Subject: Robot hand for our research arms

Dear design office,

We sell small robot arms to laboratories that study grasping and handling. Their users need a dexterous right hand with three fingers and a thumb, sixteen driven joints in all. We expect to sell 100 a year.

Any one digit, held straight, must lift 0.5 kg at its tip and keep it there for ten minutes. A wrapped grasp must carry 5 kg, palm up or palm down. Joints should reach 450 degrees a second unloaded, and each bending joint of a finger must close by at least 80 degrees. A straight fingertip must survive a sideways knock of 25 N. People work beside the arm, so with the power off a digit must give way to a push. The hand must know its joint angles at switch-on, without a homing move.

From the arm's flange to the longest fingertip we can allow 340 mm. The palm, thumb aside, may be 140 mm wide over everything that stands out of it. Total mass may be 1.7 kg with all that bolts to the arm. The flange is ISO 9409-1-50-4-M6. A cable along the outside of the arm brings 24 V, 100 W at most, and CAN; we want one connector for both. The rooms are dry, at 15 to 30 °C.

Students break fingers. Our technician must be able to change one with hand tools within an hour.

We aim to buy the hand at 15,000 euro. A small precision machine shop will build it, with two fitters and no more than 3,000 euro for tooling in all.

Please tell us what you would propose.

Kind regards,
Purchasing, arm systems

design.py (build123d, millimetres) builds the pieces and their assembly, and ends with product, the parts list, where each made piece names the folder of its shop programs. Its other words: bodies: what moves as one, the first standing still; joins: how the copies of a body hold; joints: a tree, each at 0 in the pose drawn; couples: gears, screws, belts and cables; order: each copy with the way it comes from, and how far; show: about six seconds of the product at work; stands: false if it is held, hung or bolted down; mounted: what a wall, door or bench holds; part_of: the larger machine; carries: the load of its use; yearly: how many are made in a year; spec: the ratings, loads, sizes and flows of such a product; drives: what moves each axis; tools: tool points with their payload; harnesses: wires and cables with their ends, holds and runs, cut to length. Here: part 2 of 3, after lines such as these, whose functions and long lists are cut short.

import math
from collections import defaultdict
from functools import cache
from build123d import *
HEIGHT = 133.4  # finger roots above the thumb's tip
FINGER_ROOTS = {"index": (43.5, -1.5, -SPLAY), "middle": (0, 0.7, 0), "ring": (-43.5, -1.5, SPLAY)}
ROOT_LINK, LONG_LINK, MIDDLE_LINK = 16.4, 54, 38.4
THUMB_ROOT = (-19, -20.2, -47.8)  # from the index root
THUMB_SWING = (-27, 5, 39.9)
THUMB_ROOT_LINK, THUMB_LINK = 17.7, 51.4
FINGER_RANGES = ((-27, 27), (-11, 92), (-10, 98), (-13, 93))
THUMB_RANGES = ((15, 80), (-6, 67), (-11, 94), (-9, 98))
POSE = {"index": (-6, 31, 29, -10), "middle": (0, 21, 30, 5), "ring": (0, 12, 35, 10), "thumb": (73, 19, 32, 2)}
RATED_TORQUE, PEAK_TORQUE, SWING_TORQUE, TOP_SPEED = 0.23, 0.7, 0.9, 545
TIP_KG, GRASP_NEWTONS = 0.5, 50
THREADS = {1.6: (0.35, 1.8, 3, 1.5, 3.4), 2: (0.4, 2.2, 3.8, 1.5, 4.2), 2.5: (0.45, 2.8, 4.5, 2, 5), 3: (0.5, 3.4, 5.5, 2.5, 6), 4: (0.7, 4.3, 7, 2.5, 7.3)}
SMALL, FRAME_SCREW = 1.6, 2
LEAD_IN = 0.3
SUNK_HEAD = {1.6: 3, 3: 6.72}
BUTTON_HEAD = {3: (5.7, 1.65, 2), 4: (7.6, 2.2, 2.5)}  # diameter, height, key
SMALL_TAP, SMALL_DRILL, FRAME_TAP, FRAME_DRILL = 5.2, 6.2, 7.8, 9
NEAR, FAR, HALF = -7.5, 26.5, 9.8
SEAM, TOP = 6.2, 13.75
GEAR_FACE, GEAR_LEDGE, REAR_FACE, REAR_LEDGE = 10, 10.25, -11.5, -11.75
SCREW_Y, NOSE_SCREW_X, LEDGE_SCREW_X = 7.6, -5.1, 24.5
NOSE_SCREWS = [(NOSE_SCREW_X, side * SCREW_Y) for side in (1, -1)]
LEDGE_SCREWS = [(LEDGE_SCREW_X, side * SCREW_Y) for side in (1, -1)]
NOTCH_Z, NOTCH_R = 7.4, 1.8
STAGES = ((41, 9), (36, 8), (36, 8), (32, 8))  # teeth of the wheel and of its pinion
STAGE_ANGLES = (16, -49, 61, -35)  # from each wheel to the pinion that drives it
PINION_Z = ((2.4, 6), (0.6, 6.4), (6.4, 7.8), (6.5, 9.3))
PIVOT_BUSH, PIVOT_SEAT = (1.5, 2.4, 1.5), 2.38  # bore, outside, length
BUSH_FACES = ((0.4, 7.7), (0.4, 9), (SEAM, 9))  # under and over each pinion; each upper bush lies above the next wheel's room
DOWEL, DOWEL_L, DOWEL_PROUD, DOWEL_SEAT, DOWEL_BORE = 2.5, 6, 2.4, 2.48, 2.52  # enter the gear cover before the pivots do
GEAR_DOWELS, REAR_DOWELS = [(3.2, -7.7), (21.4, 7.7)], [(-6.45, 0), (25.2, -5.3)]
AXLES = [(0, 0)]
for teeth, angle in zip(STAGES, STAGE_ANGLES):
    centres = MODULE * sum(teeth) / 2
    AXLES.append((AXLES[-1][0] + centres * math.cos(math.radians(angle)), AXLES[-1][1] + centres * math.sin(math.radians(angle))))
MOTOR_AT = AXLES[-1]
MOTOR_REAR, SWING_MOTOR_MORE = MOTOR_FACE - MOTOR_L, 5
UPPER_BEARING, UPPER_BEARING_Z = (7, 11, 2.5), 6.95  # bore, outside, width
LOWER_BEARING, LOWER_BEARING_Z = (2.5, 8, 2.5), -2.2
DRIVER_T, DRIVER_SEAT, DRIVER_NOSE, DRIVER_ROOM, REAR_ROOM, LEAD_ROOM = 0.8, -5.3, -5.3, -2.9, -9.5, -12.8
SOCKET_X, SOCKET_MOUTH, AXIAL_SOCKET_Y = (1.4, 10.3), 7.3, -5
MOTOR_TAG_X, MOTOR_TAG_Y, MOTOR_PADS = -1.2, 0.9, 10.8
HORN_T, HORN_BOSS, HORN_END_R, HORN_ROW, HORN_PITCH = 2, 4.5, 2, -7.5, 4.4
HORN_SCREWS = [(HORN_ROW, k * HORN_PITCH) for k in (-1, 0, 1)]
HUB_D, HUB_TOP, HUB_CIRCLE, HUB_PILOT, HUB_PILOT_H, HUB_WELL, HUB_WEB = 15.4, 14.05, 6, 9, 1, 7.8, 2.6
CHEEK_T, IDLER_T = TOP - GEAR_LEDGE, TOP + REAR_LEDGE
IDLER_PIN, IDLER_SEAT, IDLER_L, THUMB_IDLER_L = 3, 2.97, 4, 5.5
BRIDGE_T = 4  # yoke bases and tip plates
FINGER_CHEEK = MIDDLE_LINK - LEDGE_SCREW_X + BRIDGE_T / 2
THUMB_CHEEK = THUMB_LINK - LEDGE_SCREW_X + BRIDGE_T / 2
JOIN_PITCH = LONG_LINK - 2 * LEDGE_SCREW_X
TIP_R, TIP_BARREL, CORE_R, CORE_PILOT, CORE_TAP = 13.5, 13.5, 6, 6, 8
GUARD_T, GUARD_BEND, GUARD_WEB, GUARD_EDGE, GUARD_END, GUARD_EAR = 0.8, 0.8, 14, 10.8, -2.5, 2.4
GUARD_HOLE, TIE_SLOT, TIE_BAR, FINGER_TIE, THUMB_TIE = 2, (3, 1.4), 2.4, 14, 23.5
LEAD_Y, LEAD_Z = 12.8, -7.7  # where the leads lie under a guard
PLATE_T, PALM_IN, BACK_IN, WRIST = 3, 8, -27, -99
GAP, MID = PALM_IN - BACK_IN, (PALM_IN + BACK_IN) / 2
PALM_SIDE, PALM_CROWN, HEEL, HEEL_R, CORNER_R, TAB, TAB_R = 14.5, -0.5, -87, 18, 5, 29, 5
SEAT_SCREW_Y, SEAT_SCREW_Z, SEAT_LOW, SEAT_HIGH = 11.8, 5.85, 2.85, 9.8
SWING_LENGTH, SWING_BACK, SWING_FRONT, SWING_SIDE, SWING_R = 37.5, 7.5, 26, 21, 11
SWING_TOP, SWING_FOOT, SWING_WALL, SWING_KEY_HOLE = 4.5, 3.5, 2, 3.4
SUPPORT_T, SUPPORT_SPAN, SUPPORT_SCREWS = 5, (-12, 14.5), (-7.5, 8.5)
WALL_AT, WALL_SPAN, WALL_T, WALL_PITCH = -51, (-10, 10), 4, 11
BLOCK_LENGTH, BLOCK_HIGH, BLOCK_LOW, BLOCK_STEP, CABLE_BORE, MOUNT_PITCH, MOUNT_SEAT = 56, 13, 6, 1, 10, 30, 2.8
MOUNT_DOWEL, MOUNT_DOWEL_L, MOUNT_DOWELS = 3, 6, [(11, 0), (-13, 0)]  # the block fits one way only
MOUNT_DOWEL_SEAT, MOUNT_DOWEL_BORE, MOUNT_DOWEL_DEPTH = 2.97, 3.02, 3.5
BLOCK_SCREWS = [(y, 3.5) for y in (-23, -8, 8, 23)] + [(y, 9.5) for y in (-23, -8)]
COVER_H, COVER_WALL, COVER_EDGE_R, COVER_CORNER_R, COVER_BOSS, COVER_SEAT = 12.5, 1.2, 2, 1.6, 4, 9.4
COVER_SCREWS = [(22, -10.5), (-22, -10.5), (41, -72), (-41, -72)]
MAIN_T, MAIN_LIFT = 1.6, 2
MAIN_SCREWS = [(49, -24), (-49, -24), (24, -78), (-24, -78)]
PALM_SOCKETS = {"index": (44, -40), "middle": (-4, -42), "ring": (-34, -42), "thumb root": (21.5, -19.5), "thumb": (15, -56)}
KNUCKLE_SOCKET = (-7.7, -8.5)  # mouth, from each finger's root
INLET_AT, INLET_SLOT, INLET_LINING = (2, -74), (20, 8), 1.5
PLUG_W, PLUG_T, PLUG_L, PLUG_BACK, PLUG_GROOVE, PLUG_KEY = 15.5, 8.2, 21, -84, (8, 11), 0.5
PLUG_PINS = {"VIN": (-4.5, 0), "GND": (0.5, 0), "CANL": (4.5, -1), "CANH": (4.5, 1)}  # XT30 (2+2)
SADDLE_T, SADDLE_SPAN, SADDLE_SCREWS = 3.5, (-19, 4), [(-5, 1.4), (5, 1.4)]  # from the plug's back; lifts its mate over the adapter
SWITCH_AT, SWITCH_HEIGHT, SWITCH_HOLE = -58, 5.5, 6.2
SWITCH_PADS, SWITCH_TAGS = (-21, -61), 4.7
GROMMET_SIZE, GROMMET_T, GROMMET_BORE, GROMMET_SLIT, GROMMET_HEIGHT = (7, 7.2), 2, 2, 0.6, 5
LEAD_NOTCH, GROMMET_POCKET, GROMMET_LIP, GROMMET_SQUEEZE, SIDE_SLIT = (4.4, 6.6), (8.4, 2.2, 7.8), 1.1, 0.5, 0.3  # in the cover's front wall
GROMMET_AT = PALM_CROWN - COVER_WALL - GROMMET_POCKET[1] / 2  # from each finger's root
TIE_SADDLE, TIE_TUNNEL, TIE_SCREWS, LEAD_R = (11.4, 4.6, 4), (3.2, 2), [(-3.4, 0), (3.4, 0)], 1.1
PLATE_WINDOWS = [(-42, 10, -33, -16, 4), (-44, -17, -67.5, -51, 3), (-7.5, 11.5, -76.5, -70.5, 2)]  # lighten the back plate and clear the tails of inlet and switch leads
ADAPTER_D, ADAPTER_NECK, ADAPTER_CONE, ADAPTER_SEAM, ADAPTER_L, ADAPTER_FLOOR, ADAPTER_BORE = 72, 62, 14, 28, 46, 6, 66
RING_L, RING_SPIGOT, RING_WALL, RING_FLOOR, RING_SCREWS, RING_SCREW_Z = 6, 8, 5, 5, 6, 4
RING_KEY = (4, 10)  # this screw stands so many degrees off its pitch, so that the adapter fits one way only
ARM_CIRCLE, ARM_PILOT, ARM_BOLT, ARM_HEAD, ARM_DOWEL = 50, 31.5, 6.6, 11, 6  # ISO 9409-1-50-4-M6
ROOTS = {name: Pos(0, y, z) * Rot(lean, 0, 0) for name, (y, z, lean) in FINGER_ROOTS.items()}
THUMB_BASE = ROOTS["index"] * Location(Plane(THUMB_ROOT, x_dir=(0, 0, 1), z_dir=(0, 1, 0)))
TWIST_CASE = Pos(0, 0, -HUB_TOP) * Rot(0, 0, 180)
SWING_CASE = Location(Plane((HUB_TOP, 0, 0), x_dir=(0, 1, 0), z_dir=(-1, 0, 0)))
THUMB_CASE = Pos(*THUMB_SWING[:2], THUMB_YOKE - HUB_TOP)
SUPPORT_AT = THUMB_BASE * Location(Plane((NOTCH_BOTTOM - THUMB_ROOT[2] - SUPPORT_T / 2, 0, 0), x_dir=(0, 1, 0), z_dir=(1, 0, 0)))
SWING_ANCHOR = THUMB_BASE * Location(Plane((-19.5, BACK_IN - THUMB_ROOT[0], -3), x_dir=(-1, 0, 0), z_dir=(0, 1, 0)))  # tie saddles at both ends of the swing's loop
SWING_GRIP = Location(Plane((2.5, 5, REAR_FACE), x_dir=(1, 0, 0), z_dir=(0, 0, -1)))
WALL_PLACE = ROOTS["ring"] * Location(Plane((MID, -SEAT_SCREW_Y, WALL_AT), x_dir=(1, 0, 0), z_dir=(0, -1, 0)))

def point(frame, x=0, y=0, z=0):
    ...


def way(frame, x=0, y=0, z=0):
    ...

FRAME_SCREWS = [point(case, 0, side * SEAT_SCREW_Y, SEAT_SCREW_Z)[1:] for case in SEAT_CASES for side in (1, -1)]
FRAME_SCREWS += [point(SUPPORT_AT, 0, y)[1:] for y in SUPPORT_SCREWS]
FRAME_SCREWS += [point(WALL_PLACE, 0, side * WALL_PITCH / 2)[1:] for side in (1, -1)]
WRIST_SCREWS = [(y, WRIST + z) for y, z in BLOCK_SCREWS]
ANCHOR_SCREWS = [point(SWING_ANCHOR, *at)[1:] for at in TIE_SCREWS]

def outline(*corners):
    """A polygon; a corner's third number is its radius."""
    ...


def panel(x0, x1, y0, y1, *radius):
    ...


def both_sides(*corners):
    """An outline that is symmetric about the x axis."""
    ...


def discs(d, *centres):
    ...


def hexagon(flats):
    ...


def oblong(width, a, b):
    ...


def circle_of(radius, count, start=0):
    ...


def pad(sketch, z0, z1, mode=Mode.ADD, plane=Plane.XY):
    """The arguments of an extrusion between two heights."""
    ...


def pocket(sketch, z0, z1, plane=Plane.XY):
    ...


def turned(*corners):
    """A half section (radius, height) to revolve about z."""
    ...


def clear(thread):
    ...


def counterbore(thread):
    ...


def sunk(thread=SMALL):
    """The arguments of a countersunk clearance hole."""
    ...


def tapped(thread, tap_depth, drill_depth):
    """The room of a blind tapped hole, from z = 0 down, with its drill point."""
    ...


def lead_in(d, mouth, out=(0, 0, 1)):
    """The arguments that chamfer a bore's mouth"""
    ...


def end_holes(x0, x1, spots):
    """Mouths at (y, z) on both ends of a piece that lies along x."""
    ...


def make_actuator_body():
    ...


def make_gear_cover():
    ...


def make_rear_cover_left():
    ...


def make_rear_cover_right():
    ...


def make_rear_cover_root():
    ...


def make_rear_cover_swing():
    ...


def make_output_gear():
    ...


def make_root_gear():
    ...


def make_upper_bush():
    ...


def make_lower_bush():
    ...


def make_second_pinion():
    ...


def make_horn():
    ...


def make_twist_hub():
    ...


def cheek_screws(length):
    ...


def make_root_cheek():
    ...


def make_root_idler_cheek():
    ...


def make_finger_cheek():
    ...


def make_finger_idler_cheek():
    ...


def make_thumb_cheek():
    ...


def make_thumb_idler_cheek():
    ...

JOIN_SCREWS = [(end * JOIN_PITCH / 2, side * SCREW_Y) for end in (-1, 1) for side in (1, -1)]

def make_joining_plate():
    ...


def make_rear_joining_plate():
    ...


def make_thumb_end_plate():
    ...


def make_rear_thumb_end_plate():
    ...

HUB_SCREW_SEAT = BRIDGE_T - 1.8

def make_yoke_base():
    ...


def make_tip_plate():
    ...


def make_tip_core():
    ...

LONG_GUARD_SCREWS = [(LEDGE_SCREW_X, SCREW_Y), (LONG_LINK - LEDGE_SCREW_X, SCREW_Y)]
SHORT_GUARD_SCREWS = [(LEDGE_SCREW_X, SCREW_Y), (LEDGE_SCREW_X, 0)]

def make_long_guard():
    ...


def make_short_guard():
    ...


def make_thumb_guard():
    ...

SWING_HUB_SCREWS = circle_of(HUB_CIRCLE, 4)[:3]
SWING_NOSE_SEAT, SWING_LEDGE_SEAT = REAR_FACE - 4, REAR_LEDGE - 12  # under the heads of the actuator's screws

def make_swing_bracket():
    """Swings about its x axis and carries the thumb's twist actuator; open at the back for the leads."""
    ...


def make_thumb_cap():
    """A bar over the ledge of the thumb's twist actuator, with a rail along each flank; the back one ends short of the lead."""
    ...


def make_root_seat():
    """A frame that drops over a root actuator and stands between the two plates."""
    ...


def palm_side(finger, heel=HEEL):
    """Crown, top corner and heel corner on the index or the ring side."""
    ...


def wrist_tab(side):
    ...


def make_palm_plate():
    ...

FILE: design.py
def make_back_plate():
    with BuildPart() as plate:
        extrude(**pad(outline(*palm_side("index"), *wrist_tab(1), *(palm_side("ring") + wrist_tab(-1))[::-1]), 0, PLATE_T))
        extrude(**pocket(discs(clear(FRAME_SCREW), *FRAME_SCREWS, *WRIST_SCREWS), 0, PLATE_T))
        extrude(**pocket(discs(counterbore(FRAME_SCREW), *FRAME_SCREWS, *WRIST_SCREWS), 0, FRAME_SCREW))
        extrude(**pocket(discs(2.5, *COVER_SCREWS), 0, PLATE_T))
        extrude(**pocket(discs(2, *MAIN_SCREWS), 0, PLATE_T))
        extrude(**pocket(discs(SMALL, *ANCHOR_SCREWS), 0, PLATE_T))
        for x, y in PALM_SOCKETS.values():
            extrude(**pocket(panel(x - 5.5, x + 5.5, y - 3.8, y + 3.8, 2.2), 0, PLATE_T))
        for window in PLATE_WINDOWS:
            extrude(**pocket(panel(*window), 0, PLATE_T))
    return plate.part


def cover_outline(inset=0.0):
    with BuildSketch() as sketch:
        add(outline(*palm_side("index"), *palm_side("ring")[::-1]))
        if inset:
            offset(amount=-inset)
    return sketch.sketch


def root_on_plate(finger):
    y, z, lean = FINGER_ROOTS[finger]
    return Pos(y, z) * Rot(0, 0, lean)


SWITCH_PLACE = root_on_plate("ring") * Location(Plane((COVER_WALL - PALM_SIDE, SWITCH_AT, -SWITCH_HEIGHT), x_dir=(0, 1, 0), z_dir=(-1, 0, 0)))


def inlet_outline(grow=0.0):
    long, wide = (size / 2 + grow for size in INLET_SLOT)
    return panel(-long, long, -wide, wide, 1 + grow)


SADDLE_HOLES = [(INLET_AT[0] + x, PLUG_BACK + y) for x, y in SADDLE_SCREWS]
GROMMET_PLACES = [root_on_plate(finger) * Pos(KNUCKLE_SOCKET[0], GROMMET_AT) for finger in ROOTS]
GROMMET_ENDS = [(side * (GROMMET_POCKET[0] - GROMMET_POCKET[1]) / 2, 0) for side in (-1, 1)]


def grommet_pocket():
    """The room of a knuckle's grommet between two lips, with a lead-in and the lead's way through both"""
    _, wide, deep = GROMMET_POCKET
    with BuildPart() as room:
        extrude(**pad(oblong(wide, *GROMMET_ENDS), -deep, 0))
        extrude(oblong(wide + 2 * LEAD_IN, *GROMMET_ENDS), amount=-LEAD_IN, taper=45)
        extrude(**pad(panel(-LEAD_NOTCH[0] / 2, LEAD_NOTCH[0] / 2, -3, 3), -LEAD_NOTCH[1], 0))
    return room.part


def make_back_cover():
    """Its rim is at z = 0."""
    long, wide = (size / 2 + GROMMET_LIP for size in GROMMET_POCKET[:2])
    bosses = [at * panel(-long - 2 * (finger == "ring"), long, -wide, wide, 1) for finger, at in zip(ROOTS, GROMMET_PLACES)]  # the last joins the side wall
    with BuildSketch() as room:
        add(cover_outline(COVER_WALL) - bosses)
        offset(amount=-COVER_CORNER_R)
        offset(amount=COVER_CORNER_R)
    with BuildPart() as cover:
        extrude(**pad(cover_outline(), -COVER_H, 0))
        fillet(cover.edges().group_by(Axis.Z)[0], COVER_EDGE_R)
        extrude(**pocket(room.sketch - discs(2 * COVER_BOSS, *COVER_SCREWS), COVER_WALL - COVER_H, 0))
        extrude(**pocket(discs(clear(2.5), *COVER_SCREWS), -COVER_H, 0))
        extrude(**pocket(discs(counterbore(2.5), *COVER_SCREWS), -COVER_H, -COVER_SEAT))
        extrude(**pocket(Pos(*INLET_AT) * inlet_outline(INLET_LINING), -COVER_H, 0))
        extrude(**pocket(discs(clear(2), *SADDLE_HOLES), -COVER_H, 0))
        with Locations(*GROMMET_PLACES):
            add(grommet_pocket(), mode=Mode.SUBTRACT)
        extrude(**pocket(discs(SWITCH_HOLE), -1, COVER_WALL + 1, Plane(SWITCH_PLACE)))
    return cover.part


def make_inlet_grommet():
    """Lines the cover's slot round the supply lead."""
    with BuildPart() as grommet:
        extrude(**pad(inlet_outline(INLET_LINING) - inlet_outline(), 0, GROMMET_T))
    return grommet.part


def make_plug_saddle():
    """Screwed to the cover. The plug is bonded on it, and the key in the plug's groove takes the force of mating"""
    with BuildPart() as saddle:
        extrude(**pad(panel(-PLUG_W / 2, PLUG_W / 2, *SADDLE_SPAN, 1), -SADDLE_T, 0))
        extrude(**pad(panel(-PLUG_W / 2, PLUG_W / 2, 0.05 - PLUG_GROOVE[1], -0.05 - PLUG_GROOVE[0]), -SADDLE_T - PLUG_KEY, -SADDLE_T))
        extrude(**pocket(discs(2, *SADDLE_SCREWS), -SADDLE_T, 0))
    return saddle.part


def make_lead_grommet():
    """Bonded flat under a guard, where it grips a lead at the start of its loop"""
    wide, high = GROMMET_SIZE
    with BuildPart() as grommet:
        extrude(**pad(panel(-wide / 2, wide / 2, -GROMMET_HEIGHT, high - GROMMET_HEIGHT), 0, GROMMET_T))
        extrude(**pocket(discs(GROMMET_BORE) + panel(-GROMMET_SLIT / 2, GROMMET_SLIT / 2, 0, high), 0, GROMMET_T))
    return grommet.part


def make_cover_grommet():
    """Drawn free. The cover's screws squeeze it, which shuts the slit and closes the bore on the lead"""
    half = GROMMET_SIZE[0] / 2
    with BuildPart() as grommet:
        extrude(**pad(panel(-half, half, -GROMMET_HEIGHT, GROMMET_POCKET[2] + GROMMET_SQUEEZE - GROMMET_HEIGHT), 0, GROMMET_T))
        extrude(**pocket(discs(GROMMET_BORE) + panel(0, half, -SIDE_SLIT / 2, SIDE_SLIT / 2), 0, GROMMET_T))
    return grommet.part


def make_tie_saddle():
    """A lead lies along its top, and a cable tie passes through the tunnel under it"""
    long, wide, high = TIE_SADDLE
    with BuildPart() as saddle:
        extrude(**pad(panel(-long / 2, long / 2, -wide / 2, wide / 2, 1), 0, high))
        chamfer(saddle.edges().group_by(Axis.Z)[-1], LEAD_IN)
        extrude(**pocket(panel(-TIE_TUNNEL[0] / 2, TIE_TUNNEL[0] / 2, -wide, wide), 0, TIE_TUNNEL[1]))
        with Locations(Plane.XY.offset(high)), Locations(*TIE_SCREWS):
            CounterSinkHole(**sunk())
    return saddle.part


def make_main_board():
    """Clear of the cover's bosses and of the switch"""
    front = [(17, -6.5, 1), (17, -15.5, 1), (27, -15.5, 1), (27, -7.5, 1), (55.1, -9.7, 1)]
    rear = [(34, -64, 1), (34, -83.5, 1)]
    left = front + [(51.6, -50, 1), (26, -50, 1), (26, -68, 1), (34, -68, 1), rear[1]]
    with BuildPart() as board:
        extrude(**pad(outline(*left, *[(-x, y, r) for x, y, r in reversed(front + [(50.4, -64, 1)] + rear)]), 0, MAIN_T))
        extrude(**pocket(discs(clear(2), *MAIN_SCREWS), 0, MAIN_T))
    return board.part


SUPPORT_ENDS = (BACK_IN - THUMB_ROOT[0], PALM_IN - THUMB_ROOT[0])
SUPPORT_HOLES = end_holes(*SUPPORT_ENDS, [(y, 0) for y in SUPPORT_SCREWS])
WALL_HOLES = end_holes(-GAP / 2, GAP / 2, [(side * WALL_PITCH / 2, 0) for side in (1, -1)])
BLOCK_HOLES = end_holes(-GAP / 2, GAP / 2, BLOCK_SCREWS)
MOUNT_SCREWS = [(0, side * MOUNT_PITCH / 2) for side in (1, -1)]


def make_thumb_support():
    with BuildPart() as support:
        extrude(**pad(panel(*SUPPORT_ENDS, *SUPPORT_SPAN), -SUPPORT_T / 2, SUPPORT_T / 2))
        Hole(IDLER_SEAT / 2)
        add(**lead_in(IDLER_SEAT, (0, 0, SUPPORT_T / 2)))
        with Locations(*SUPPORT_HOLES):
            add(tapped(FRAME_SCREW, FRAME_TAP, FRAME_DRILL), mode=Mode.SUBTRACT)
    return support.part


def make_side_wall():
    with BuildPart() as wall:
        extrude(**pad(panel(-GAP / 2, GAP / 2, *WALL_SPAN), -WALL_T / 2, WALL_T / 2))
        with Locations(*WALL_HOLES):
            add(tapped(FRAME_SCREW, FRAME_TAP, FRAME_DRILL), mode=Mode.SUBTRACT)
    return wall.part


def make_mounting_block():
    with BuildPart() as block:
        extrude(**pad(panel(-GAP / 2, GAP / 2, -BLOCK_LENGTH / 2, BLOCK_LENGTH / 2), 0, BLOCK_LOW))
        extrude(**pad(panel(-GAP / 2, GAP / 2, -BLOCK_LENGTH / 2, BLOCK_STEP), BLOCK_LOW, BLOCK_HIGH))
        Hole(CABLE_BORE / 2)
        extrude(**pocket(discs(clear(3), *MOUNT_SCREWS), 0, BLOCK_HIGH))
        extrude(**pocket(discs(counterbore(3), *MOUNT_SCREWS), MOUNT_SEAT, BLOCK_HIGH))
        extrude(**pocket(discs(MOUNT_DOWEL_BORE, *MOUNT_DOWELS), 0, MOUNT_DOWEL_DEPTH))
        extrude(**pocket(discs(MOUNT_DOWEL - 0.2, *MOUNT_DOWELS), 0, MOUNT_DOWEL_DEPTH + 1))
        for x, y in MOUNT_DOWELS:
            add(**lead_in(MOUNT_DOWEL_BORE, (x, y, 0), (0, 0, -1)))
        with Locations(*BLOCK_HOLES):
            add(tapped(FRAME_SCREW, FRAME_TAP, FRAME_DRILL), mode=Mode.SUBTRACT)
    return block.part


# ======== Wrist. z = 0 is the hand's wrist face, and the ring's shoulder.

ADAPTER_OUTSIDE = [(ADAPTER_NECK / 2, 0), (ADAPTER_D / 2 - 0.5, -ADAPTER_CONE), (ADAPTER_D / 2 - 0.5, 0.5 - ADAPTER_SEAM), (ADAPTER_D / 2, -ADAPTER_SEAM), (ADAPTER_D / 2, -ADAPTER_L)]
ADAPTER_INSIDE = [(ADAPTER_BORE / 2 + 0.5, -ADAPTER_L), (ADAPTER_BORE / 2, 0.5 - ADAPTER_L), (ADAPTER_BORE / 2, -ADAPTER_CONE - 1), (ADAPTER_NECK / 2 - 2, -ADAPTER_FLOOR)]


def radial(radius, z):
    odd, off = RING_KEY
    ways = [circle_of(1, RING_SCREWS, 30 + off * (k == odd))[k] for k in range(RING_SCREWS)]
    return [Plane((x * radius, y * radius, z), z_dir=(x, y, 0)) for x, y in ways]


def make_wrist_adapter():
    with BuildPart() as adapter:
        revolve(turned((CABLE_BORE / 2, 0), *ADAPTER_OUTSIDE, *ADAPTER_INSIDE, (CABLE_BORE / 2, -ADAPTER_FLOOR)), Axis.Z)
        extrude(**pocket(discs(3, *MOUNT_SCREWS), -ADAPTER_FLOOR, 0))
        extrude(**pocket(discs(MOUNT_DOWEL_SEAT, *MOUNT_DOWELS), -ADAPTER_FLOOR, 0))
        for x, y in MOUNT_DOWELS:
            add(**lead_in(MOUNT_DOWEL_SEAT, (x, y, 0)))
        for mouth in radial(ADAPTER_D / 2, RING_SCREW_Z - ADAPTER_L):
            extrude(**pocket(discs(clear(3)), -5, 0, mouth))
    return adapter.part


RING_OUTSIDE = [(ADAPTER_BORE / 2 - 0.53, RING_SPIGOT), (ADAPTER_BORE / 2 - 0.03, RING_SPIGOT - 0.5), (ADAPTER_BORE / 2 - 0.03, 0), (ADAPTER_D / 2 - 0.5, 0), (ADAPTER_D / 2 - 0.5, -RING_L)]
RING_PILOT = [(ARM_PILOT / 2 - 0.02, -RING_L), (ARM_PILOT / 2 - 0.02, -RING_L - 2.5), (ARM_PILOT / 2 - 0.52, -RING_L - 3)]


def make_arm_ring():
    inside, floor = ADAPTER_BORE / 2 - RING_WALL, RING_FLOOR - RING_L
    with BuildPart() as ring:
        revolve(turned(*RING_OUTSIDE, *RING_PILOT, (CABLE_BORE, -RING_L - 3), (CABLE_BORE, floor), (inside, floor), (inside, RING_SPIGOT)), Axis.Z)
        # ISO 9409-1-50-4-M6
        extrude(**pocket(discs(ARM_BOLT, *circle_of(ARM_CIRCLE / 2, 4, 45)), -RING_L, floor))
        extrude(**pocket(discs(ARM_DOWEL, (ARM_CIRCLE / 2, 0)), -RING_L, floor))
        extrude(**pocket(discs(ARM_HEAD, *circle_of(ARM_CIRCLE / 2, 4, 45), (ARM_CIRCLE / 2, 0)), floor, RING_SPIGOT))
        for mouth in radial(ADAPTER_BORE / 2, RING_SCREW_Z):
            extrude(**pocket(discs(3), -RING_WALL - 1, 0, mouth))
    return ring.part


# ======== Standard parts

def make_cap_screw(thread, length):
    _, _, head, key, _ = THREADS[thread]
    with BuildPart() as screw:
        extrude(**pad(discs(head), 0, thread))
        chamfer(screw.edges().sort_by(Axis.Z)[-1], thread / 10)
        extrude(**pad(discs(thread), -length, 0))
        extrude(**pocket(hexagon(key), 0.45 * thread, thread))
    return screw.part


def make_sunk_screw(thread, length):
    head = SUNK_HEAD[thread] / 2
    with BuildPart() as screw:
        revolve(turned((0, 0), (head, 0), (thread / 2, thread / 2 - head), (thread / 2, -length), (0, -length)), Axis.Z)
        extrude(**pocket(hexagon(0.9 if thread == SMALL else 2), -thread / 2, 0))
    return screw.part


def make_button_screw(thread, length):
    head, high, key = BUTTON_HEAD[thread]
    with BuildPart() as screw:
        revolve(turned((0, high), (0.65 * key, high), (head / 2, 0.4), (head / 2, 0), (thread / 2, 0), (thread / 2, -length), (0, -length)), Axis.Z)
        extrude(**pocket(hexagon(key), thread / 6, high))
    return screw.part


def make_wafer_screw(thread, length, head, height):
    with BuildPart() as screw:
        extrude(**pad(discs(head), 0, height))
        chamfer(screw.edges().sort_by(Axis.Z)[-1], height / 2)
        extrude(**pad(discs(thread), -length, 0))
        extrude(**pocket(hexagon(0.9 if thread == SMALL else 1.5), -thread / 4, height))
    return screw.part


def make_pin(d, length):
    with BuildPart() as pin:
        extrude(**pad(discs(d), 0, length))
        chamfer(pin.edges().filter_by(GeomType.CIRCLE), d / 10)
    return pin.part


SWITCH_PIVOT, SWITCH_THROW = 2.5, 24


def make_switch():
    with BuildPart() as switch:
        extrude(**pad(panel(-6.6, 6.6, -3.95, 3.95), -9.7, 0))
        extrude(**pad(discs(6), 0, 4.5))
        extrude(**pocket(discs(3.3), 0.9, 4.5))
        for x in (-SWITCH_TAGS / 2, SWITCH_TAGS / 2):
            extrude(**pad(panel(x - 0.4, x + 0.4, -1, 1), -13, -9.7))
    return switch.part


def make_switch_lever():
    with BuildPart() as lever:
        Sphere(1.55)
        revolve(turned((0, 0), (1, 0), (1.3, 11, 1), (0, 11)), Axis.Z)
    return lever.part


def make_nut(thread, flats, height):
    with BuildPart() as nut:
        extrude(**pad(hexagon(flats), 0, height))
        Hole(thread / 2)
    return nut.part


def make_power_plug():
    """XT30 (2+2) with its hood, for supply and CAN; the leads enter at z = 0."""
    with BuildPart() as plug:
        extrude(**pad(both_sides((-PLUG_W / 2, PLUG_T / 2, 0.6), (5, PLUG_T / 2), (PLUG_W / 2, 1.5)), 0, PLUG_L))
        extrude(**pocket(panel(-PLUG_W, PLUG_W, PLUG_T / 2 - PLUG_KEY, PLUG_T), *PLUG_GROOVE))  # the grip
        extrude(**pocket(both_sides((-6.9, 3.3), (4.6, 3.3), (6.9, 1.1)), 13, PLUG_L))
        for net, at in PLUG_PINS.items():
            extrude(**pad(discs(0.8 if "CAN" in net else 2, at), 13, PLUG_L - 2))
    return plug.part


# ======== Layout: where each copy stands, what it moves with, and how it gets there

HAND = Location(Plane((0, 0, HEIGHT), x_dir=(0, 0, -1), z_dir=(-1, 0, 0)))
BEHIND = Location(Plane((0, 0, 0), x_dir=(0, 0, -1), z_dir=(0, 1, 0)))  # a case on the link before its joint
AHEAD = Location(Plane((0, 0, 0), x_dir=(0, 0, 1), z_dir=(0, 1, 0)))  # a case on the link that it moves
FLIP = Rot(180, 0, 0)
SIDES = {1: "left", -1: "right", 0: "root"}

places, bodies = defaultdict(list), {"palm": []}
joins, joints, couples, drives, tools, order, harnesses = [], [], [], [], [], [], []
units = {}


def copy(piece, body, at):
    places[piece].append(at)
    name = f"{piece}-{len(places[piece])}"
    bodies.setdefault(body, []).append(name)
    return name


def put(copies, frame=None, toward=(0, 0, 1), travel=30):
    step = {"put": [copies] if isinstance(copies, str) else copies}
    return step if frame is None else {**step, "from": way(frame, *toward), "travel": travel}


def group(name, *steps):
    order.append({"group": name, "steps": list(steps)})
    return "@" + name


def screws(piece, body, frame, spots, z, side=1):
    """Screws at (x, y) of a frame, their heads at z, driven in from that side."""
    turn = Location() if side > 0 else FLIP
    return put([copy(piece, body, frame * Pos(x, y, z) * turn) for x, y in spots], frame, (0, 0, side))


def hinge(name, on, frame, axis=(0, 0, 1), **more):
    joints.append({"name": name, "type": "hinge", "on": on, "moves": name, "at": point(frame), "axis": way(frame, *axis), **more})


def joint(digit, number, frame, axis):
    """A driven axis; gives the frame of the link that it moves."""
    angle = POSE[digit][number - 1]
    limits = (THUMB_RANGES if digit == "thumb" else FINGER_RANGES)[number - 1]
    hinge(f"{digit} {number}", f"{digit} {number - 1}" if number > 1 else "palm", frame, axis, range=[limit - angle for limit in limits])
    return frame * Rot(*[angle * a for a in axis])


def actuator(name, case, turn, holder, driven, side, seated=False):
    """One joint unit. holder carries the case, driven the output, which stands turned by turn."""
    out, down = case * Rot(0, 0, turn), (0, 0, -1)
    body = copy("Actuator body", holder, case)
    output = copy("Output gear" if side else "Root gear", driven, out)
    motor_kind, rear_kind, peak = ("Swing motor", "swing", SWING_TORQUE) if name == "thumb 1" else ("Motor", SIDES[side], PEAK_TORQUE)

    # Each pinion's gap faces a tooth of its wheel
    gears, leader, mate, phase = [], name, output, turn
    train = (("Fourth pinion", "Third wheel"), ("Third pinion", "Second wheel"), ("Second pinion", "First wheel"), ("Motor pinion", f"{motor_kind} shaft"))
    for stage, pair in enumerate(train):
        ratio, angle = STAGES[stage][0] / STAGES[stage][1], STAGE_ANGLES[stage]
        phase = (angle + 180 + 180 / STAGES[stage][1] - ratio * (phase - angle)) % 360
        axle, spinner = case * Pos(*AXLES[stage + 1]), f"{name} {'rotor' if stage == 3 else f'gear {3 - stage}'}"
        small, large = (copy(piece, spinner, axle * Rot(0, 0, phase)) for piece in pair)
        hinge(spinner, holder, axle * Pos(0, 0, PINION_Z[stage][0]))
        joins.append([small, large, "press"])
        couples.append({"follows": spinner, "drive": leader, "ratio": ratio if leader == holder else -ratio, "between": [small, mate]})
        gears.append((small, large))
        leader, mate = spinner, large
    compound = [group(f"{name} gear {3 - k}", put(small), put(large, case, (0, 0, 1 if k else -1))) for k, (small, large) in enumerate(gears[:3])]
    can = copy(motor_kind, holder, case * Pos(*MOTOR_AT))
    motor = group(f"{name} motor", put([can, gears[3][1]]), put(gears[3][0], case))
    drives.append({"joint": name, "by": [can, gears[3][1]], "rated": RATED_TORQUE, "peak": peak, "speed": TOP_SPEED, "brake": False})

    cover, rear = copy("Gear cover", holder, case), copy(f"Rear cover {rear_kind}", holder, case)
    in_body = [copy("Pivot bush", holder, case * Pos(*axle, low - PIVOT_BUSH[2])) for axle, (low, _) in zip(AXLES[1:], BUSH_FACES)]
    in_cover = [copy("Pivot bush", holder, case * Pos(*axle, high)) for axle, (_, high) in zip(AXLES[1:], BUSH_FACES)]
    in_body += [copy("Case dowel", holder, case * Pos(*at, SEAM + DOWEL_PROUD - DOWEL_L)) for at in GEAR_DOWELS]
    rear_dowels = [copy("Rear dowel", holder, case * Pos(*at, -SEAM - DOWEL_L / 2)) for at in REAR_DOWELS]
    if side:
        lower, upper = ([put([copy(f"{which} bearing {ring}", owner, case * Pos(0, 0, z)) for ring, owner in (("outer", holder), ("inner", driven))], case)]
                        for which, z in (("Lower", LOWER_BEARING_Z), ("Upper", UPPER_BEARING_Z)))
    else:
        lower = upper = []
        in_body.append(copy("Lower bush", holder, case * Pos(0, 0, LOWER_BEARING_Z)))
        in_cover.append(copy("Upper bush", holder, case * Pos(0, 0, UPPER_BEARING_Z)))
    board = copy(f"Driver board {SIDES[side]}", holder, case * Pos(0, 0, DRIVER_SEAT - DRIVER_T))
    pot = [copy("Potentiometer", holder, case * Pos(0, 0, DRIVER_SEAT)), copy("Potentiometer rotor", driven, out * Pos(0, 0, DRIVER_SEAT))]
    horn = copy("Horn", driven, out * Pos(0, 0, GEAR_LEDGE)) if side else copy("Twist hub", driven, out)
    joins.extend([[can, body, "glue"], [board, body, "glue"], [pot[0], board, "solder"], [pot[1], output, "press"], [horn, output, "press"]])
    joins.extend([pin, body, "press"] for pin in in_body)
    joins.extend([pin, body, "glue"] for pin in rear_dowels)
    joins.extend([bush, cover, "press"] for bush in in_cover)
    lid = group(f"{name} gear cover", put(cover), put(in_cover, case, down))
    sensor = group(f"{name} sensor", put(board), put(pot, case))
    steps = [put(body), put(in_body, case), put(rear_dowels, case, down), put(motor, case, down), *lower, put(compound[0], case), put(output, case),
             put(compound[1], case), put(compound[2], case), *upper, put(lid, case), put(sensor, case, down), put(rear, case, down)]
    if side:
        on_thumb = name.startswith("thumb")
        pin_end = REAR_ROOM - (THUMB_IDLER_L if on_thumb else IDLER_L)
        pin = copy("Thumb idler pin" if on_thumb else "Idler pin", holder, case * Pos(0, 0, pin_end))
        joins.append([pin, rear, "press"])
        steps += [screws("Cap screw M1.6x4", holder, case, NOSE_SCREWS, end * NOTCH_Z, end) for end in (1, -1)]
        steps += [put(pin, case, down), put(horn, case), screws("Centre screw", driven, out, [(0, 0)], GEAR_LEDGE + HORN_T)]
        if on_thumb:
            steps.append(screws("Cap screw M1.6x4", holder, case, [(0, 0)], pin_end, -1))
    else:
        if seated:
            steps += [screws("Cap screw M1.6x8", holder, case, NOSE_SCREWS, REAR_FACE, -1), screws("Cap screw M1.6x8", holder, case, LEDGE_SCREWS, REAR_LEDGE, -1),
                      put(copy("Root seat", holder, case), case),
                      screws("Sunk screw M1.6x6", holder, case, NOSE_SCREWS, SEAT_HIGH), screws("Sunk screw M1.6x12", holder, case, LEDGE_SCREWS, TOP)]
        else:
            steps += [screws("Cap screw M1.6x4", holder, case, NOSE_SCREWS, NOTCH_Z), put(copy("Thumb cap", holder, case), case),
                      screws("Sunk screw M1.6x12", holder, case, LEDGE_SCREWS, TOP)]
        # 2.4 N m, against a pin spanner in the hub's four holes: 3300 N keep the shoulder shut up to 5.5 N m of bending
        steps += [put(horn, case), screws("Hub screw", driven, out, [(0, 0)], GEAR_LEDGE + HUB_WEB)]
    units[name] = {"case": case, "board": board, "body": body, "rear": rear, "motor": can, "side": side, "sensor": sensor, "horn": horn}
    return group(f"{name} actuator", *steps)


def bushed_cheek(piece, body, frame):
    at = frame * Pos(0, 0, -TOP)
    cheek, bush = copy(piece, body, at), copy("Idler bush", body, at)
    joins.append([bush, cheek, "press"])
    return put(group(f"{cheek} bushed", put(cheek), put(bush, frame)), frame, (0, 0, -1))


def fork(kind, body, frame, between, screw, spots):
    """Two cheeks of a link and what they hold between them."""
    return [put(copy(f"{kind} cheek", body, frame * Pos(0, 0, GEAR_LEDGE)), frame), *between,
            bushed_cheek(f"{kind} idler cheek", body, frame), screws(screw, body, frame, spots, -TOP, -1)]


def root_yoke(body, frame, bend, unit):
    """The yoke on a twist hub, round the actuator of the first bend. Its cheek is blank outside: retaining compound holds the horn in its pocket."""
    axis, spots = frame * Pos(0, 0, ROOT_LINK) * AHEAD, cheek_screws(ROOT_LINK)
    steps = [put(copy("Yoke base", body, frame * Rot(0, 0, 90)), frame), screws("Cap screw M1.6x5", body, frame, circle_of(HUB_CIRCLE, 4, 45), HUB_SCREW_SEAT),
             *fork("Root", body, axis, [screws("Sunk screw M1.6x6", body, axis, spots, TOP), put(unit, axis, (0, 0, -1))], "Sunk screw M1.6x6", spots)]
    joins.append([units[bend]["horn"], steps[2]["put"][0], "glue"])
    return steps


def fingertip(body, frame):
    """frame: the underside of the tip plate."""
    seat = frame * Pos(0, 0, BRIDGE_T)
    tip_core, tip = copy("Tip core", body, seat), copy("Fingertip", body, seat)
    joins.append([tip, tip_core, "overmould"])
    tools.append({"on": tip, "at": point(seat, 0, 0, TIP_BARREL), "payload_kg": TIP_KG})
    return group(f"{body} tip", put(tip_core), put(tip, frame), put(copy("Tip plate", body, frame * Rot(0, 0, 90)), frame, (0, 0, -1)),
                 screws("Sunk screw M3x10", body, frame, [(0, 0)], 0, -1))


def guarded(piece, body, frame, *over):
    """frame: x along the link, y out of its back. over: the units whose first socket gets a grommet."""
    sheet = units[body]["guard"] = copy(piece, body, frame)
    for name in over:
        unit, side = units[name], units[name]["side"]
        unit["exit"] = unit["case"] * Location(Plane((SOCKET_X[0], side * (GUARD_WEB - GROMMET_T), LEAD_Z), x_dir=(0, 0, -side), z_dir=(0, side, 0)))
        unit["grommet"], unit["covered"] = copy("Lead grommet", body, unit["exit"]), f"@{body} guard"
        joins.append([unit["grommet"], sheet, "glue"])
    if over:
        sheet = group(f"{body} guard", put(sheet), put([units[name]["grommet"] for name in over], frame, (0, -1, 0)))
    steps = [put(sheet, frame, (0, 1, 0))]
    for side in (1, -1):
        z = side * (TOP + GUARD_T)
        if piece == "Long guard":
            steps.append(screws("Guard screw M1.6x12", body, frame, LONG_GUARD_SCREWS, z, side))
        else:
            steps += [screws(screw, body, frame, [spot], z, side) for screw, spot in zip(("Guard screw M1.6x12", "Guard screw M1.6x2.5"), SHORT_GUARD_SCREWS)]
    return steps

def finger(digit):
    b1, b2, b3, b4 = (f"{digit} {k}" for k in (1, 2, 3, 4))
    a1, a2, a3, a4 = POSE[digit]
    root, aside = HAND * ROOTS[digit], (0, 0, -1)
    f1 = joint(digit, 1, root, (0, 0, 1))
    f2 = joint(digit, 2, f1 * Pos(0, 0, ROOT_LINK), (0, 1, 0))
    f3 = joint(digit, 3, f2 * Pos(0, 0, LONG_LINK), (0, 1, 0))
    f4 = joint(digit, 4, f3 * Pos(0, 0, MIDDLE_LINK), (0, 1, 0))
    case3, case4 = f2 * Pos(0, 0, LONG_LINK) * BEHIND, f3 * Pos(0, 0, MIDDLE_LINK) * BEHIND
    steps = [put(actuator(b1, root * TWIST_CASE, a1, "palm", b1, 0, seated=True))]
    steps += root_yoke(b1, f1, b2, actuator(b2, f2 * AHEAD, -a2, b2, b1, -1))

    middle, front = f2 * AHEAD * Pos(LONG_LINK / 2, 0), JOIN_SCREWS[::2]
    steps += [put(copy("Joining plate", b2, middle * Pos(0, 0, TOP)), middle), screws("Sunk screw M1.6x12", b2, middle, front[:1], TOP),
              put(actuator(b3, case3, a3, b2, b3, 1), middle, aside), screws("Sunk screw M1.6x12", b2, middle, front[1:], TOP),
              put(copy("Rear joining plate", b2, middle * Pos(0, 0, -TOP) * FLIP), middle, aside), screws("Sunk screw M1.6x12", b2, middle, front, -TOP, -1)]

    spots = cheek_screws(FINGER_CHEEK)
    for body, frame, held, screw, used in ((b3, f3 * BEHIND, actuator(b4, case4, a4, b3, b4, 1), "Sunk screw M1.6x12", spots[1:]),
                                           (b4, f4 * BEHIND, fingertip(b4, f4 * Pos(0, 0, FINGER_CHEEK - BRIDGE_T)), "Sunk screw M1.6x6", spots)):
        between = [screws("Sunk screw M1.6x3", body, frame, HORN_SCREWS, TOP), put(held, frame, aside, 45), screws(screw, body, frame, used, TOP)]
        steps += fork("Finger", body, frame, between, screw, used)
    units[b4]["closed"] = steps[-1]["put"][0]
    steps += guarded("Long guard", b2, case3, b2, b3) + guarded("Short guard", b3, case4)
    return group(digit, *steps)


def tie_saddle(body, frame):
    return [put(copy("Tie saddle", body, frame), frame), screws("Sunk screw M1.6x6", body, frame, TIE_SCREWS, TIE_SADDLE[2])]


def thumb():
    """The root, which goes between the plates, and the steps that build the rest on it once the palm is closed."""
    b1, b2, b3, b4 = (f"thumb {k}" for k in (1, 2, 3, 4))
    a1, a2, a3, a4 = POSE["thumb"]
    base, aside = HAND * THUMB_BASE, (0, 0, -1)
    f1 = joint("thumb", 1, base, (-1, 0, 0))
    f2 = joint("thumb", 2, f1 * Pos(*THUMB_SWING), (0, 0, 1))
    f3 = joint("thumb", 3, f2 * Pos(0, 0, THUMB_ROOT_LINK), (0, 1, 0))
    f4 = joint("thumb", 4, f3 * Pos(0, 0, THUMB_LINK), (0, 1, 0))
    pivot, case2 = f1 * Location(Plane.YZ), f1 * THUMB_CASE
    bracket, bush = copy("Swing bracket", b1, f1), copy("Idler bush", b1, pivot * Pos(0, 0, IDLER_T - SWING_LENGTH) * FLIP)
    joins.append([bush, bracket, "press"])
    saddle = tie_saddle(b1, case2 * SWING_GRIP)
    steps = [put(actuator(b1, base * SWING_CASE, a1 - 45, "palm", b1, 0, seated=True)), put(bracket, pivot, aside), put(bush, pivot, aside),
             screws("Cap screw M1.6x8", b1, pivot, SWING_HUB_SCREWS, -SWING_TOP, -1) | {"travel": 50},
             put(group("thumb twist", put(actuator(b2, case2, a2, b1, b2, 0)), *saddle), case2),
             screws("Cap screw M1.6x12", b1, case2, NOSE_SCREWS, SWING_NOSE_SEAT, -1), screws("Cap screw M1.6x20", b1, case2, LEDGE_SCREWS, SWING_LEDGE_SEAT, -1)]
    root, units[b2]["closed"] = group("thumb", *steps), saddle[-1]["put"][0]
    steps = root_yoke(b2, f2 * Pos(0, 0, THUMB_ROOT_LINK - ROOT_LINK), b3, actuator(b3, f3 * AHEAD, -a3, b3, b2, -1))

    axis, front = f3 * Pos(0, 0, THUMB_LINK) * AHEAD, cheek_screws(THUMB_CHEEK)[:1]
    between = [screws("Sunk screw M1.6x12", b3, axis, front, TOP), put(actuator(b4, f4 * AHEAD, -a4, b4, b3, -1), axis, aside),
               screws("Sunk screw M1.6x3", b3, axis, HORN_SCREWS, TOP)]
    steps += fork("Thumb", b3, axis, between, "Sunk screw M1.6x12", front)

    tip = fingertip(b4, f4 * Pos(0, 0, LEDGE_SCREW_X + JOIN_PITCH - BRIDGE_T / 2))
    end = f4 * AHEAD * Pos(LONG_LINK / 2, 0)
    for side, plate in ((1, copy("Thumb end plate", b4, end * Pos(0, 0, TOP))), (-1, copy("Rear thumb end plate", b4, end * Pos(0, 0, -TOP) * FLIP))):
        steps += [put(plate, end, (0, 0, side)), screws("Sunk screw M1.6x12", b4, end, JOIN_SCREWS[:1], side * TOP, side)]
        if side > 0:
            steps.append(put(tip, f4))
        steps.append(screws("Sunk screw M1.6x6", b4, end, JOIN_SCREWS[2:], side * TOP, side))
    units[b4]["closed"] = steps[-1]["put"][0]
    steps += guarded("Thumb guard", b3, f3 * AHEAD * FLIP, b3) + guarded("Thumb guard", b4, f4 * AHEAD * FLIP, b4)
    return root, steps


BACK = HAND * Location(Plane.YZ.offset(BACK_IN - PLATE_T))
FRONT = HAND * Location(Plane.YZ.offset(PALM_IN))
MAIN = BACK * Pos(0, 0, -MAIN_LIFT) * Rot(0, 180, 0)
WRIST_FACE = HAND * Pos(MID, 0, WRIST)
SWITCH = BACK * SWITCH_PLACE
GROMMET = Pos(BACK_IN - PLATE_T - GROMMET_HEIGHT, KNUCKLE_SOCKET[0], GROMMET_AT - GROMMET_T / 2) * Rot(0, 0, 90)  # from a finger's root
grommets = {finger: copy("Cover grommet", "palm", HAND * root * GROMMET) for finger, root in ROOTS.items()}
joins += [[grommet, "Back plate-1", "glue"] for grommet in grommets.values()]  # tacked in place until the cover's pockets shut them in
SADDLE = BACK * Pos(INLET_AT[0], PLUG_BACK, -COVER_H)
PLUG = SADDLE * Location(Plane((0, 0, -SADDLE_T - PLUG_T / 2), x_dir=(1, 0, 0), z_dir=(0, -1, 0)))


def palm():
    thumb_root, thumb_links = thumb()
    digits, outward = [thumb_root] + [finger(digit) for digit in ROOTS], (0, 0, -1)
    support, pin = copy("Thumb support", "palm", HAND * SUPPORT_AT), copy("Thumb pin", "palm", HAND * SUPPORT_AT * Pos(0, 0, -SUPPORT_T / 2))
    joins.append([pin, support, "press"])
    pivot = group("thumb pivot", put(support), put(pin, HAND * SUPPORT_AT))

    hinge("switch", "palm", SWITCH * Pos(0, 0, SWITCH_PIVOT), (0, 1, 0), range=[0, SWITCH_THROW], holds_by=["Switch-1", "Switch lever-1"])
    switch = [copy("Switch", "palm", SWITCH), copy("Switch lever", "switch", SWITCH * Pos(0, 0, SWITCH_PIVOT) * Rot(0, -SWITCH_THROW / 2, 0))]
    cover = group("cover", put(copy("Back cover", "palm", BACK)), {"put": switch, "path": [way(SWITCH, 0, 0, -5), way(SWITCH, 2, 0, -12), way(BACK, 0, 0, 20)]},
                  {"put": [copy("Switch nut", "palm", SWITCH * Pos(0, 0, COVER_WALL))], "path": [way(SWITCH, 0, 0, 3.5), way(SWITCH, -3, 0, 12)]},
                  put(copy("Inlet grommet", "palm", BACK * Pos(*INLET_AT, (COVER_WALL - GROMMET_T) / 2 - COVER_H)), BACK, outward),
                  put(copy("Plug saddle", "palm", SADDLE), BACK, outward), screws("Cap screw M2x4", "palm", SADDLE, SADDLE_SCREWS, COVER_WALL))
    joins.extend([["Inlet grommet-1", "Back cover-1", "glue"], ["Power plug-1", "Plug saddle-1", "glue"]])

    ring_screws = [put(copy("Button screw M3x8", "palm", WRIST_FACE * Location(mouth)), WRIST_FACE * Location(mouth)) for mouth in radial(ADAPTER_D / 2, RING_SCREW_Z - ADAPTER_L)]
    dowels = [copy("Wrist dowel", "palm", WRIST_FACE * Pos(x, y, -MOUNT_DOWEL_L / 2)) for x, y in MOUNT_DOWELS]
    joins.extend([dowel, "Wrist adapter-1", "press"] for dowel in dowels)
    wrist = group("wrist", put(copy("Arm ring", "palm", WRIST_FACE * Pos(0, 0, -ADAPTER_L))), put(copy("Wrist adapter", "palm", WRIST_FACE), WRIST_FACE), *ring_screws,
                  put(dowels, WRIST_FACE), put(copy("Mounting block", "palm", WRIST_FACE), WRIST_FACE), screws("Cap screw M3x8", "palm", WRIST_FACE, MOUNT_SCREWS, MOUNT_SEAT))

    order.extend([put(copy("Back plate", "palm", BACK)), *tie_saddle("palm", HAND * SWING_ANCHOR)])
    for digit, frame, k in zip(digits, [BACK] + [HAND * root for root in ROOTS.values()], (3, 0, 1, 2)):
        order.extend([put(digit, frame, travel=60), screws("Cap screw M2x8", "palm", BACK, FRAME_SCREWS[2 * k:2 * k + 2], FRAME_SCREW, -1)])
    order.extend([
        put(pivot, HAND * SUPPORT_AT, outward), put(copy("Side wall", "palm", HAND * WALL_PLACE), BACK, travel=50),
        screws("Cap screw M2x8", "palm", BACK, FRAME_SCREWS[8:], FRAME_SCREW, -1),
        put(list(grommets.values()), BACK, outward),
        put([copy("Board spacer", "palm", BACK * Pos(x, y, -MAIN_LIFT)) for x, y in MAIN_SCREWS], BACK, outward),
        put(copy("Main board", "palm", MAIN), MAIN), screws("Cap screw M2x6", "palm", MAIN, MAIN_SCREWS, MAIN_T),
        put(wrist, WRIST_FACE, outward), screws("Cap screw M2x8", "palm", BACK, WRIST_SCREWS, FRAME_SCREW, -1),
        put(copy("Palm plate", "palm", FRONT), FRONT, travel=40), screws("Cap screw M2x8", "palm", FRONT, FRAME_SCREWS + WRIST_SCREWS, PLATE_T - FRAME_SCREW),
        *thumb_links,
        put(cover, BACK, outward), screws("Cap screw M2.5x12", "palm", BACK, COVER_SCREWS[:2], -COVER_SEAT, -1),
        screws("Cap screw M2.5x16", "palm", BACK, COVER_SCREWS[2:], -COVER_SEAT, -1),
        *[{"put": [copy("Cover nut", "palm", BACK * Pos(x, y, PLATE_T))], "path": [way(BACK, 0, 0, 5), way(BACK, x, 0, 5)]} for x, y in COVER_SCREWS[2:]],
        put(copy("Power plug", "palm", PLUG), BACK, outward)])


palm()


# ======== Wiring
# 24 V, 4.2 A: XT30 (2+2) plug, inlet J1, fuse F1 of 5 A, the toggle switch (which cuts all drives), three converters.
# 18 V A, 5 A: index and thumb. 18 V B, 5 A: middle and ring. A clamp diode on each takes the braking energy at 20 to 22 V.
# 3.3 V: from 24 V on the main board, from 18 V on each driver board.
# Each motor (0.2 A rated, 0.54 A at peak, 0.8 A stalled; the swing's 0.7 and 1.4) hangs on the bridge of its own driver board, which also reads its potentiometer.
# The board regulates the winding's mean current by 100 kHz PWM, from the bridge's current mirror, which sees it while driving and while braking.
# No timer cuts a grip. A model of the winding's heat, based on a thermistor by the motor, eases the peak to the holding current as it nears 125 C.
# That is 0.3 A, which with the train's friction holds 0.76 N m at rest (the rated loads ask 0.68): 2.7 W through 32 K/W, winding 112 C, case 66 C in air at 25.
# The swing holds 1.0 N m on 0.4 A (0.88 asked) with the same heat. Over 80 C at a case, the host is told to put the load down.
# At peak, three motors take 1.6 A from a lead (plugs and fuse: 2 A) and eight take 4.5 A from a converter.
# All sixteen at rated torque take 65 W; the controller sums the measured currents and keeps peaks within the supply's 100 W.
# Five-wire leads chain the driver boards: two wires a pole and one for data. CAN shares the supply's plug. No brakes, no fan.

MOTOR_AMPS, HOLD_AMPS, SWING_HOLD_AMPS, SUPPLY_AMPS = 0.2, 0.3, 0.4, 4.2  # a holding motor draws 0.17 A from its rail
LEADS = {"motor": 10, "swing motor": 14.5, "root": 30, "grommet": 3.1, "grip": 3.3, "knuckle": 68, "link": 38, "middle loop": 58, "tail": 15, "thumb root": 25, "anchor": 16, "swing": 32, "swing tail": 18.5,
         "bracket": 30, "twist loop": 75, "thumb tail": 16, "thumb loop": 70, "supply": 16, "switch": 42}  # free lengths
KNUCKLE_CANT = 20  # a knuckle band lies turned in the cover's grommet, so that the root's twist does not bend it on its edge
BUS = ["+18V", "+18V", "DATA", "GND", "GND"]
INLET = ["CANH", "CANL", "GND", "GND", "VIN", "VIN"]
KNUCKLE_REFS = {finger: f"J{3 + k}" for k, finger in enumerate(ROOTS)}
PALM_REFS = {name: f"J{6 + k}" for k, name in enumerate(PALM_SOCKETS)}


def rail(digit):
    return "B" if digit in ("middle", "ring") else "A"


def main_bus(digit, reference):
    """Each socket of the main board lies behind a fuse of its own."""
    return [{"+18V": f"+18V_{reference}", "DATA": f"DATA_{rail(digit)}"}.get(net, net) for net in BUS]


def socket(unit, reference):
    return {"board": units[unit]["board"], "ref": reference, "keyed": "label"}


def main_socket(reference):
    return {"board": "Main board-1", "ref": reference, "keyed": "label"}


def tied(piece, frame, at, along, **more):
    return {"tie": {"tie": piece, "at": point(frame, *at), "along": way(frame, *along), **more}}


def gripped(name):
    unit = units[name]
    return {"grip": {"by": unit["grommet"], "at": point(unit["exit"], 0, 0, GROMMET_T / 2), "along": way(unit["exit"], 0, 0, 1), "after": unit["covered"]}}


def bus_lead(unit, source, reference, via, after, holds=None):
    """The lead that feeds a unit, and the units beyond it."""
    digit, number = unit.split()
    motors = 1 if number == "1" else 5 - int(number)
    nets = [a if a == b else f"{a}>{b}" for a, b in zip(main_bus(digit, source["ref"]), BUS)] if source["board"] == "Main board-1" else BUS
    wires = [[net, f"a.{k}", f"b.{k}", "AWG30 silicone black", 0.01 if "DATA" in net else motors * MOTOR_AMPS / 2] for k, net in enumerate(nets, 1)]
    runs = [["a", *via, "b"]]
    if holds and digit != "thumb":  # the loops over the fingers are flat bands
        runs = [["a", *via[:2]], {"via": via[1:-1], "cover": "bonded"}, [*via[-2:], "b"]]
        holds = {name: {"row": way(units[unit]["case"], 0, 0, 1)} | hold for name, hold in holds.items()}
    harnesses.append({"name": f"{unit} lead", "after": after, "ends": {"a": source, "b": socket(unit, reference)}, "holds": holds or {}, "runs": runs, "wires": wires})


def motor_leads(name):
    unit = units[name]
    case, swing = unit["case"], name == "thumb 1"
    tags = case * Pos(MOTOR_AT[0] + MOTOR_TAG_X, MOTOR_AT[1], MOTOR_REAR - SWING_MOTOR_MORE * swing - 0.9)
    ends = {"pads": {"board": unit["board"], "ref": "J3", "out": way(case, 0, 0, -1)},
            "tags": {"on": unit["motor"], "by": "solder", "at": point(tags), "out": way(case, -1), "row": way(case, 0, -1), "pitch": 2 * MOTOR_TAG_Y}}
    harnesses.append({"name": f"{name} motor leads", "after": unit["sensor"], "ends": ends, "runs": [["pads", LEADS["swing motor" if swing else "motor"], "tags"]],
                      "wires": [[net, f"pads.{k}", f"tags.{k}", f"AWG30 PTFE {colour}", SWING_HOLD_AMPS if swing else HOLD_AMPS] for k, net, colour in ((1, "MA", "red"), (2, "MB", "black"))]})


def wire_finger(digit):
    u1, u2, u3, u4 = (f"{digit} {k}" for k in (1, 2, 3, 4))
    root, closed, guard_copy = HAND * ROOTS[digit], units[u4]["closed"], units[u3]["guard"]
    bus_lead(u1, main_socket(PALM_REFS[digit]), "J2", [LEADS["root"]], "Main board-1")
    bus_lead(u2, main_socket(KNUCKLE_REFS[digit]), "J1", [LEADS["grommet"], "grommet", LEADS["knuckle"], point(root, -42, LEAD_Z, 16), "grip", LEADS["grip"]], "Main board-1",
             {"grommet": {"by": grommets[digit], "at": point(root * GROMMET, 0, 0, GROMMET_T / 2), "along": way(root, 0, 0, 1), "row": way(root * Rot(0, 0, -KNUCKLE_CANT), 0, 1, 0)},
              **gripped(u2)})
    bus_lead(u3, socket(u2, "J2"), "J2", [LEADS["link"], *[point(units[u2]["case"], x, -LEAD_Y, LEAD_Z) for x in (15, LONG_LINK / 2, LONG_LINK - 15)]], closed)
    bus_lead(u4, socket(u3, "J1"), "J1", [LEADS["grip"], "grip", LEADS["middle loop"], point(units[u3]["case"], -10, 22, LEAD_Z), "tie", LEADS["tail"]], closed,
             tied(guard_copy, units[u4]["case"], (FINGER_TIE, LEAD_Y, LEAD_Z), (-1, 0, 0), after=guard_copy) | gripped(u3))


def wire_thumb():
    u1, u2, u3, u4 = (f"thumb {k}" for k in (1, 2, 3, 4))
    closed, twist, link = units[u4]["closed"], units[u2], units[u3]
    later = {"after": "Main board-1"}  # these two leads go into the palm with their units
    bus_lead(u1, main_socket(PALM_REFS["thumb root"]) | later, "J2", [LEADS["thumb root"]], f"@{u1} actuator")
    grip, top = twist["case"] * SWING_GRIP, (0, 0, TIE_SADDLE[2] + LEAD_R)
    bus_lead(u2, main_socket(PALM_REFS["thumb"]) | later, "J2", [LEADS["anchor"], "anchor", LEADS["swing"], point(grip, -6.5, 3, 11), "tie", LEADS["swing tail"]], twist["closed"],
             {"anchor": tied("Tie saddle-2", HAND * SWING_ANCHOR, top, (1, 0, 0), **later)["tie"], **tied("Tie saddle-1", grip, top, (1, 0, 0))})
    bus_lead(u3, socket(u2, "J1"), "J1", [LEADS["bracket"], "tie", LEADS["twist loop"], point(twist["case"], -20, -16, 22), "grip", LEADS["grip"]], closed,
             tied(twist["body"], twist["case"], (SOCKET_X[0], -HALF - 1.2, 0), (0, 0, 1)) | gripped(u3))
    bus_lead(u4, socket(u3, "J2"), "J1", [LEADS["thumb tail"], "tie", LEADS["thumb loop"], point(link["case"], 46, -22, LEAD_Z), "grip", LEADS["grip"]], closed,
             tied(link["guard"], link["case"], (THUMB_TIE, -LEAD_Y, LEAD_Z), (1, 0, 0), after=link["covered"]) | gripped(u4))


def wire_palm():
    cores = {"VIN": ("AWG22 PTFE red", SUPPLY_AMPS / 2), "GND": ("AWG22 PTFE black", SUPPLY_AMPS / 2), "CANH": ("AWG26 PTFE white", 0.05), "CANL": ("AWG26 PTFE grey", 0.05)}
    plug = {"on": "Power plug-1", "by": "solder", "at": point(PLUG), "out": way(PLUG, 0, 0, -1), "pins": {net: point(PLUG, *at) for net, at in PLUG_PINS.items()}}
    harnesses.append({"name": "Supply lead", "after": "Power plug-1", "ends": {"inlet": main_socket("J1"), "plug": plug}, "runs": [["inlet", LEADS["supply"], "plug"]],
                      "wires": [[net, f"inlet.{k}", f"plug.{net}", *cores[net]] for k, net in enumerate(INLET, 1)]})
    tags = {"on": "Switch-1", "by": "solder", "at": point(SWITCH, 0, 0, -13), "out": way(SWITCH, 0, 0, -1), "row": way(SWITCH, 1), "pitch": SWITCH_TAGS}
    harnesses.append({"name": "Switch leads", "after": "Main board-1", "ends": {"pads": main_socket("J2"), "tags": tags},
                      "runs": [["pads", LEADS["switch"], point(BACK, SWITCH_PADS[0] - 4, -72, -8), "tags"]],
                      "wires": [[net, f"pads.{k}", f"tags.{k}", "AWG22 silicone red", SUPPLY_AMPS] for k, net in ((1, "FUSED"), (2, "+24V"))]})


for unit_name in units:
    motor_leads(unit_name)
for finger_name in ROOTS:
    wire_finger(finger_name)
wire_thumb()
wire_palm()


# ======== Product

ALUMINIUM, BLACK = "aluminium 6061-T6", "black anodised"


def made(names, material=ALUMINIUM, finish=BLACK):
    return {name: {"folder": name.lower().replace(" ", "_"), "material": material, "finish": finish} for name in names.split(", ")}


def bought(what, material, finish, grams, **more):
    return {"bought": what, "material": material, "finish": finish, "grams": grams, **more}


def male(d, pitch, z0, z1):
    return [{"male": True, "d": d, "pitch": pitch, "from": [0, 0, z0], "to": [0, 0, z1]}]


def posture(seconds, **digits):
    return {"move": {f"{digit} {k + 1}": angle - POSE[digit][k] for digit, angles in digits.items() for k, angle in enumerate(angles)}, "seconds": seconds}


def every(piece, shape):
    return [at * shape for at in places[piece]]


if __name__ == "__main__":
    assembly = Compound(children=[
        *every("Palm plate", make_palm_plate()),  # Palm plate
        *every("Back plate", make_back_plate()),  # Back plate
        *every("Back cover", make_back_cover()),  # Back cover
        *every("Root seat", make_root_seat()),  # Root seat
        *every("Thumb support", make_thumb_support()),  # Thumb support
        *every("Side wall", make_side_wall()),  # Side wall
        *every("Mounting block", make_mounting_block()),  # Mounting block
        *every("Wrist adapter", make_wrist_adapter()),  # Wrist adapter
        *every("Swing bracket", make_swing_bracket()),  # Swing bracket
        *every("Thumb cap", make_thumb_cap()),  # Thumb cap
        *every("Plug saddle", make_plug_saddle()),  # Plug saddle
        *every("Tie saddle", make_tie_saddle()),  # Tie saddle
        *every("Actuator body", make_actuator_body()),  # Actuator body
        *every("Gear cover", make_gear_cover()),  # Gear cover
        *every("Rear cover left", make_rear_cover_left()),  # Rear cover left
        *every("Rear cover right", make_rear_cover_right()),  # Rear cover right
        *every("Rear cover root", make_rear_cover_root()),  # Rear cover root
        *every("Rear cover swing", make_rear_cover_swing()),  # Rear cover swing
        *every("Yoke base", make_yoke_base()),  # Yoke base
        *every("Tip plate", make_tip_plate()),  # Tip plate
        *every("Root cheek", make_root_cheek()),  # Root cheek
        *every("Root idler cheek", make_root_idler_cheek()),  # Root idler cheek
        *every("Finger cheek", make_finger_cheek()),  # Finger cheek
        *every("Finger idler cheek", make_finger_idler_cheek()),  # Finger idler cheek
        *every("Thumb cheek", make_thumb_cheek()),  # Thumb cheek
        *every("Thumb idler cheek", make_thumb_idler_cheek()),  # Thumb idler cheek
        *every("Joining plate", make_joining_plate()),  # Joining plate
        *every("Rear joining plate", make_rear_joining_plate()),  # Rear joining plate
        *every("Thumb end plate", make_thumb_end_plate()),  # Thumb end plate
        *every("Rear thumb end plate", make_rear_thumb_end_plate()),  # Rear thumb end plate
        *every("Long guard", make_long_guard()),  # Long guard
        *every("Short guard", make_short_guard()),  # Short guard
        *every("Thumb guard", make_thumb_guard()),  # Thumb guard
        *every("Arm ring", make_arm_ring()),  # Arm ring
        *every("Tip core", make_tip_core()),  # Tip core
        *every("Twist hub", make_twist_hub()),  # Twist hub
        *every("Horn", make_horn()),  # Horn
        *every("Output gear", make_output_gear()),  # Output gear
        *every("Root gear", make_root_gear()),  # Root gear
        *every("Upper bush", make_upper_bush()),  # Upper bush
        *every("Lower bush", make_lower_bush()),  # Lower bush
        *every("Second pinion", make_second_pinion()),  # Second pinion
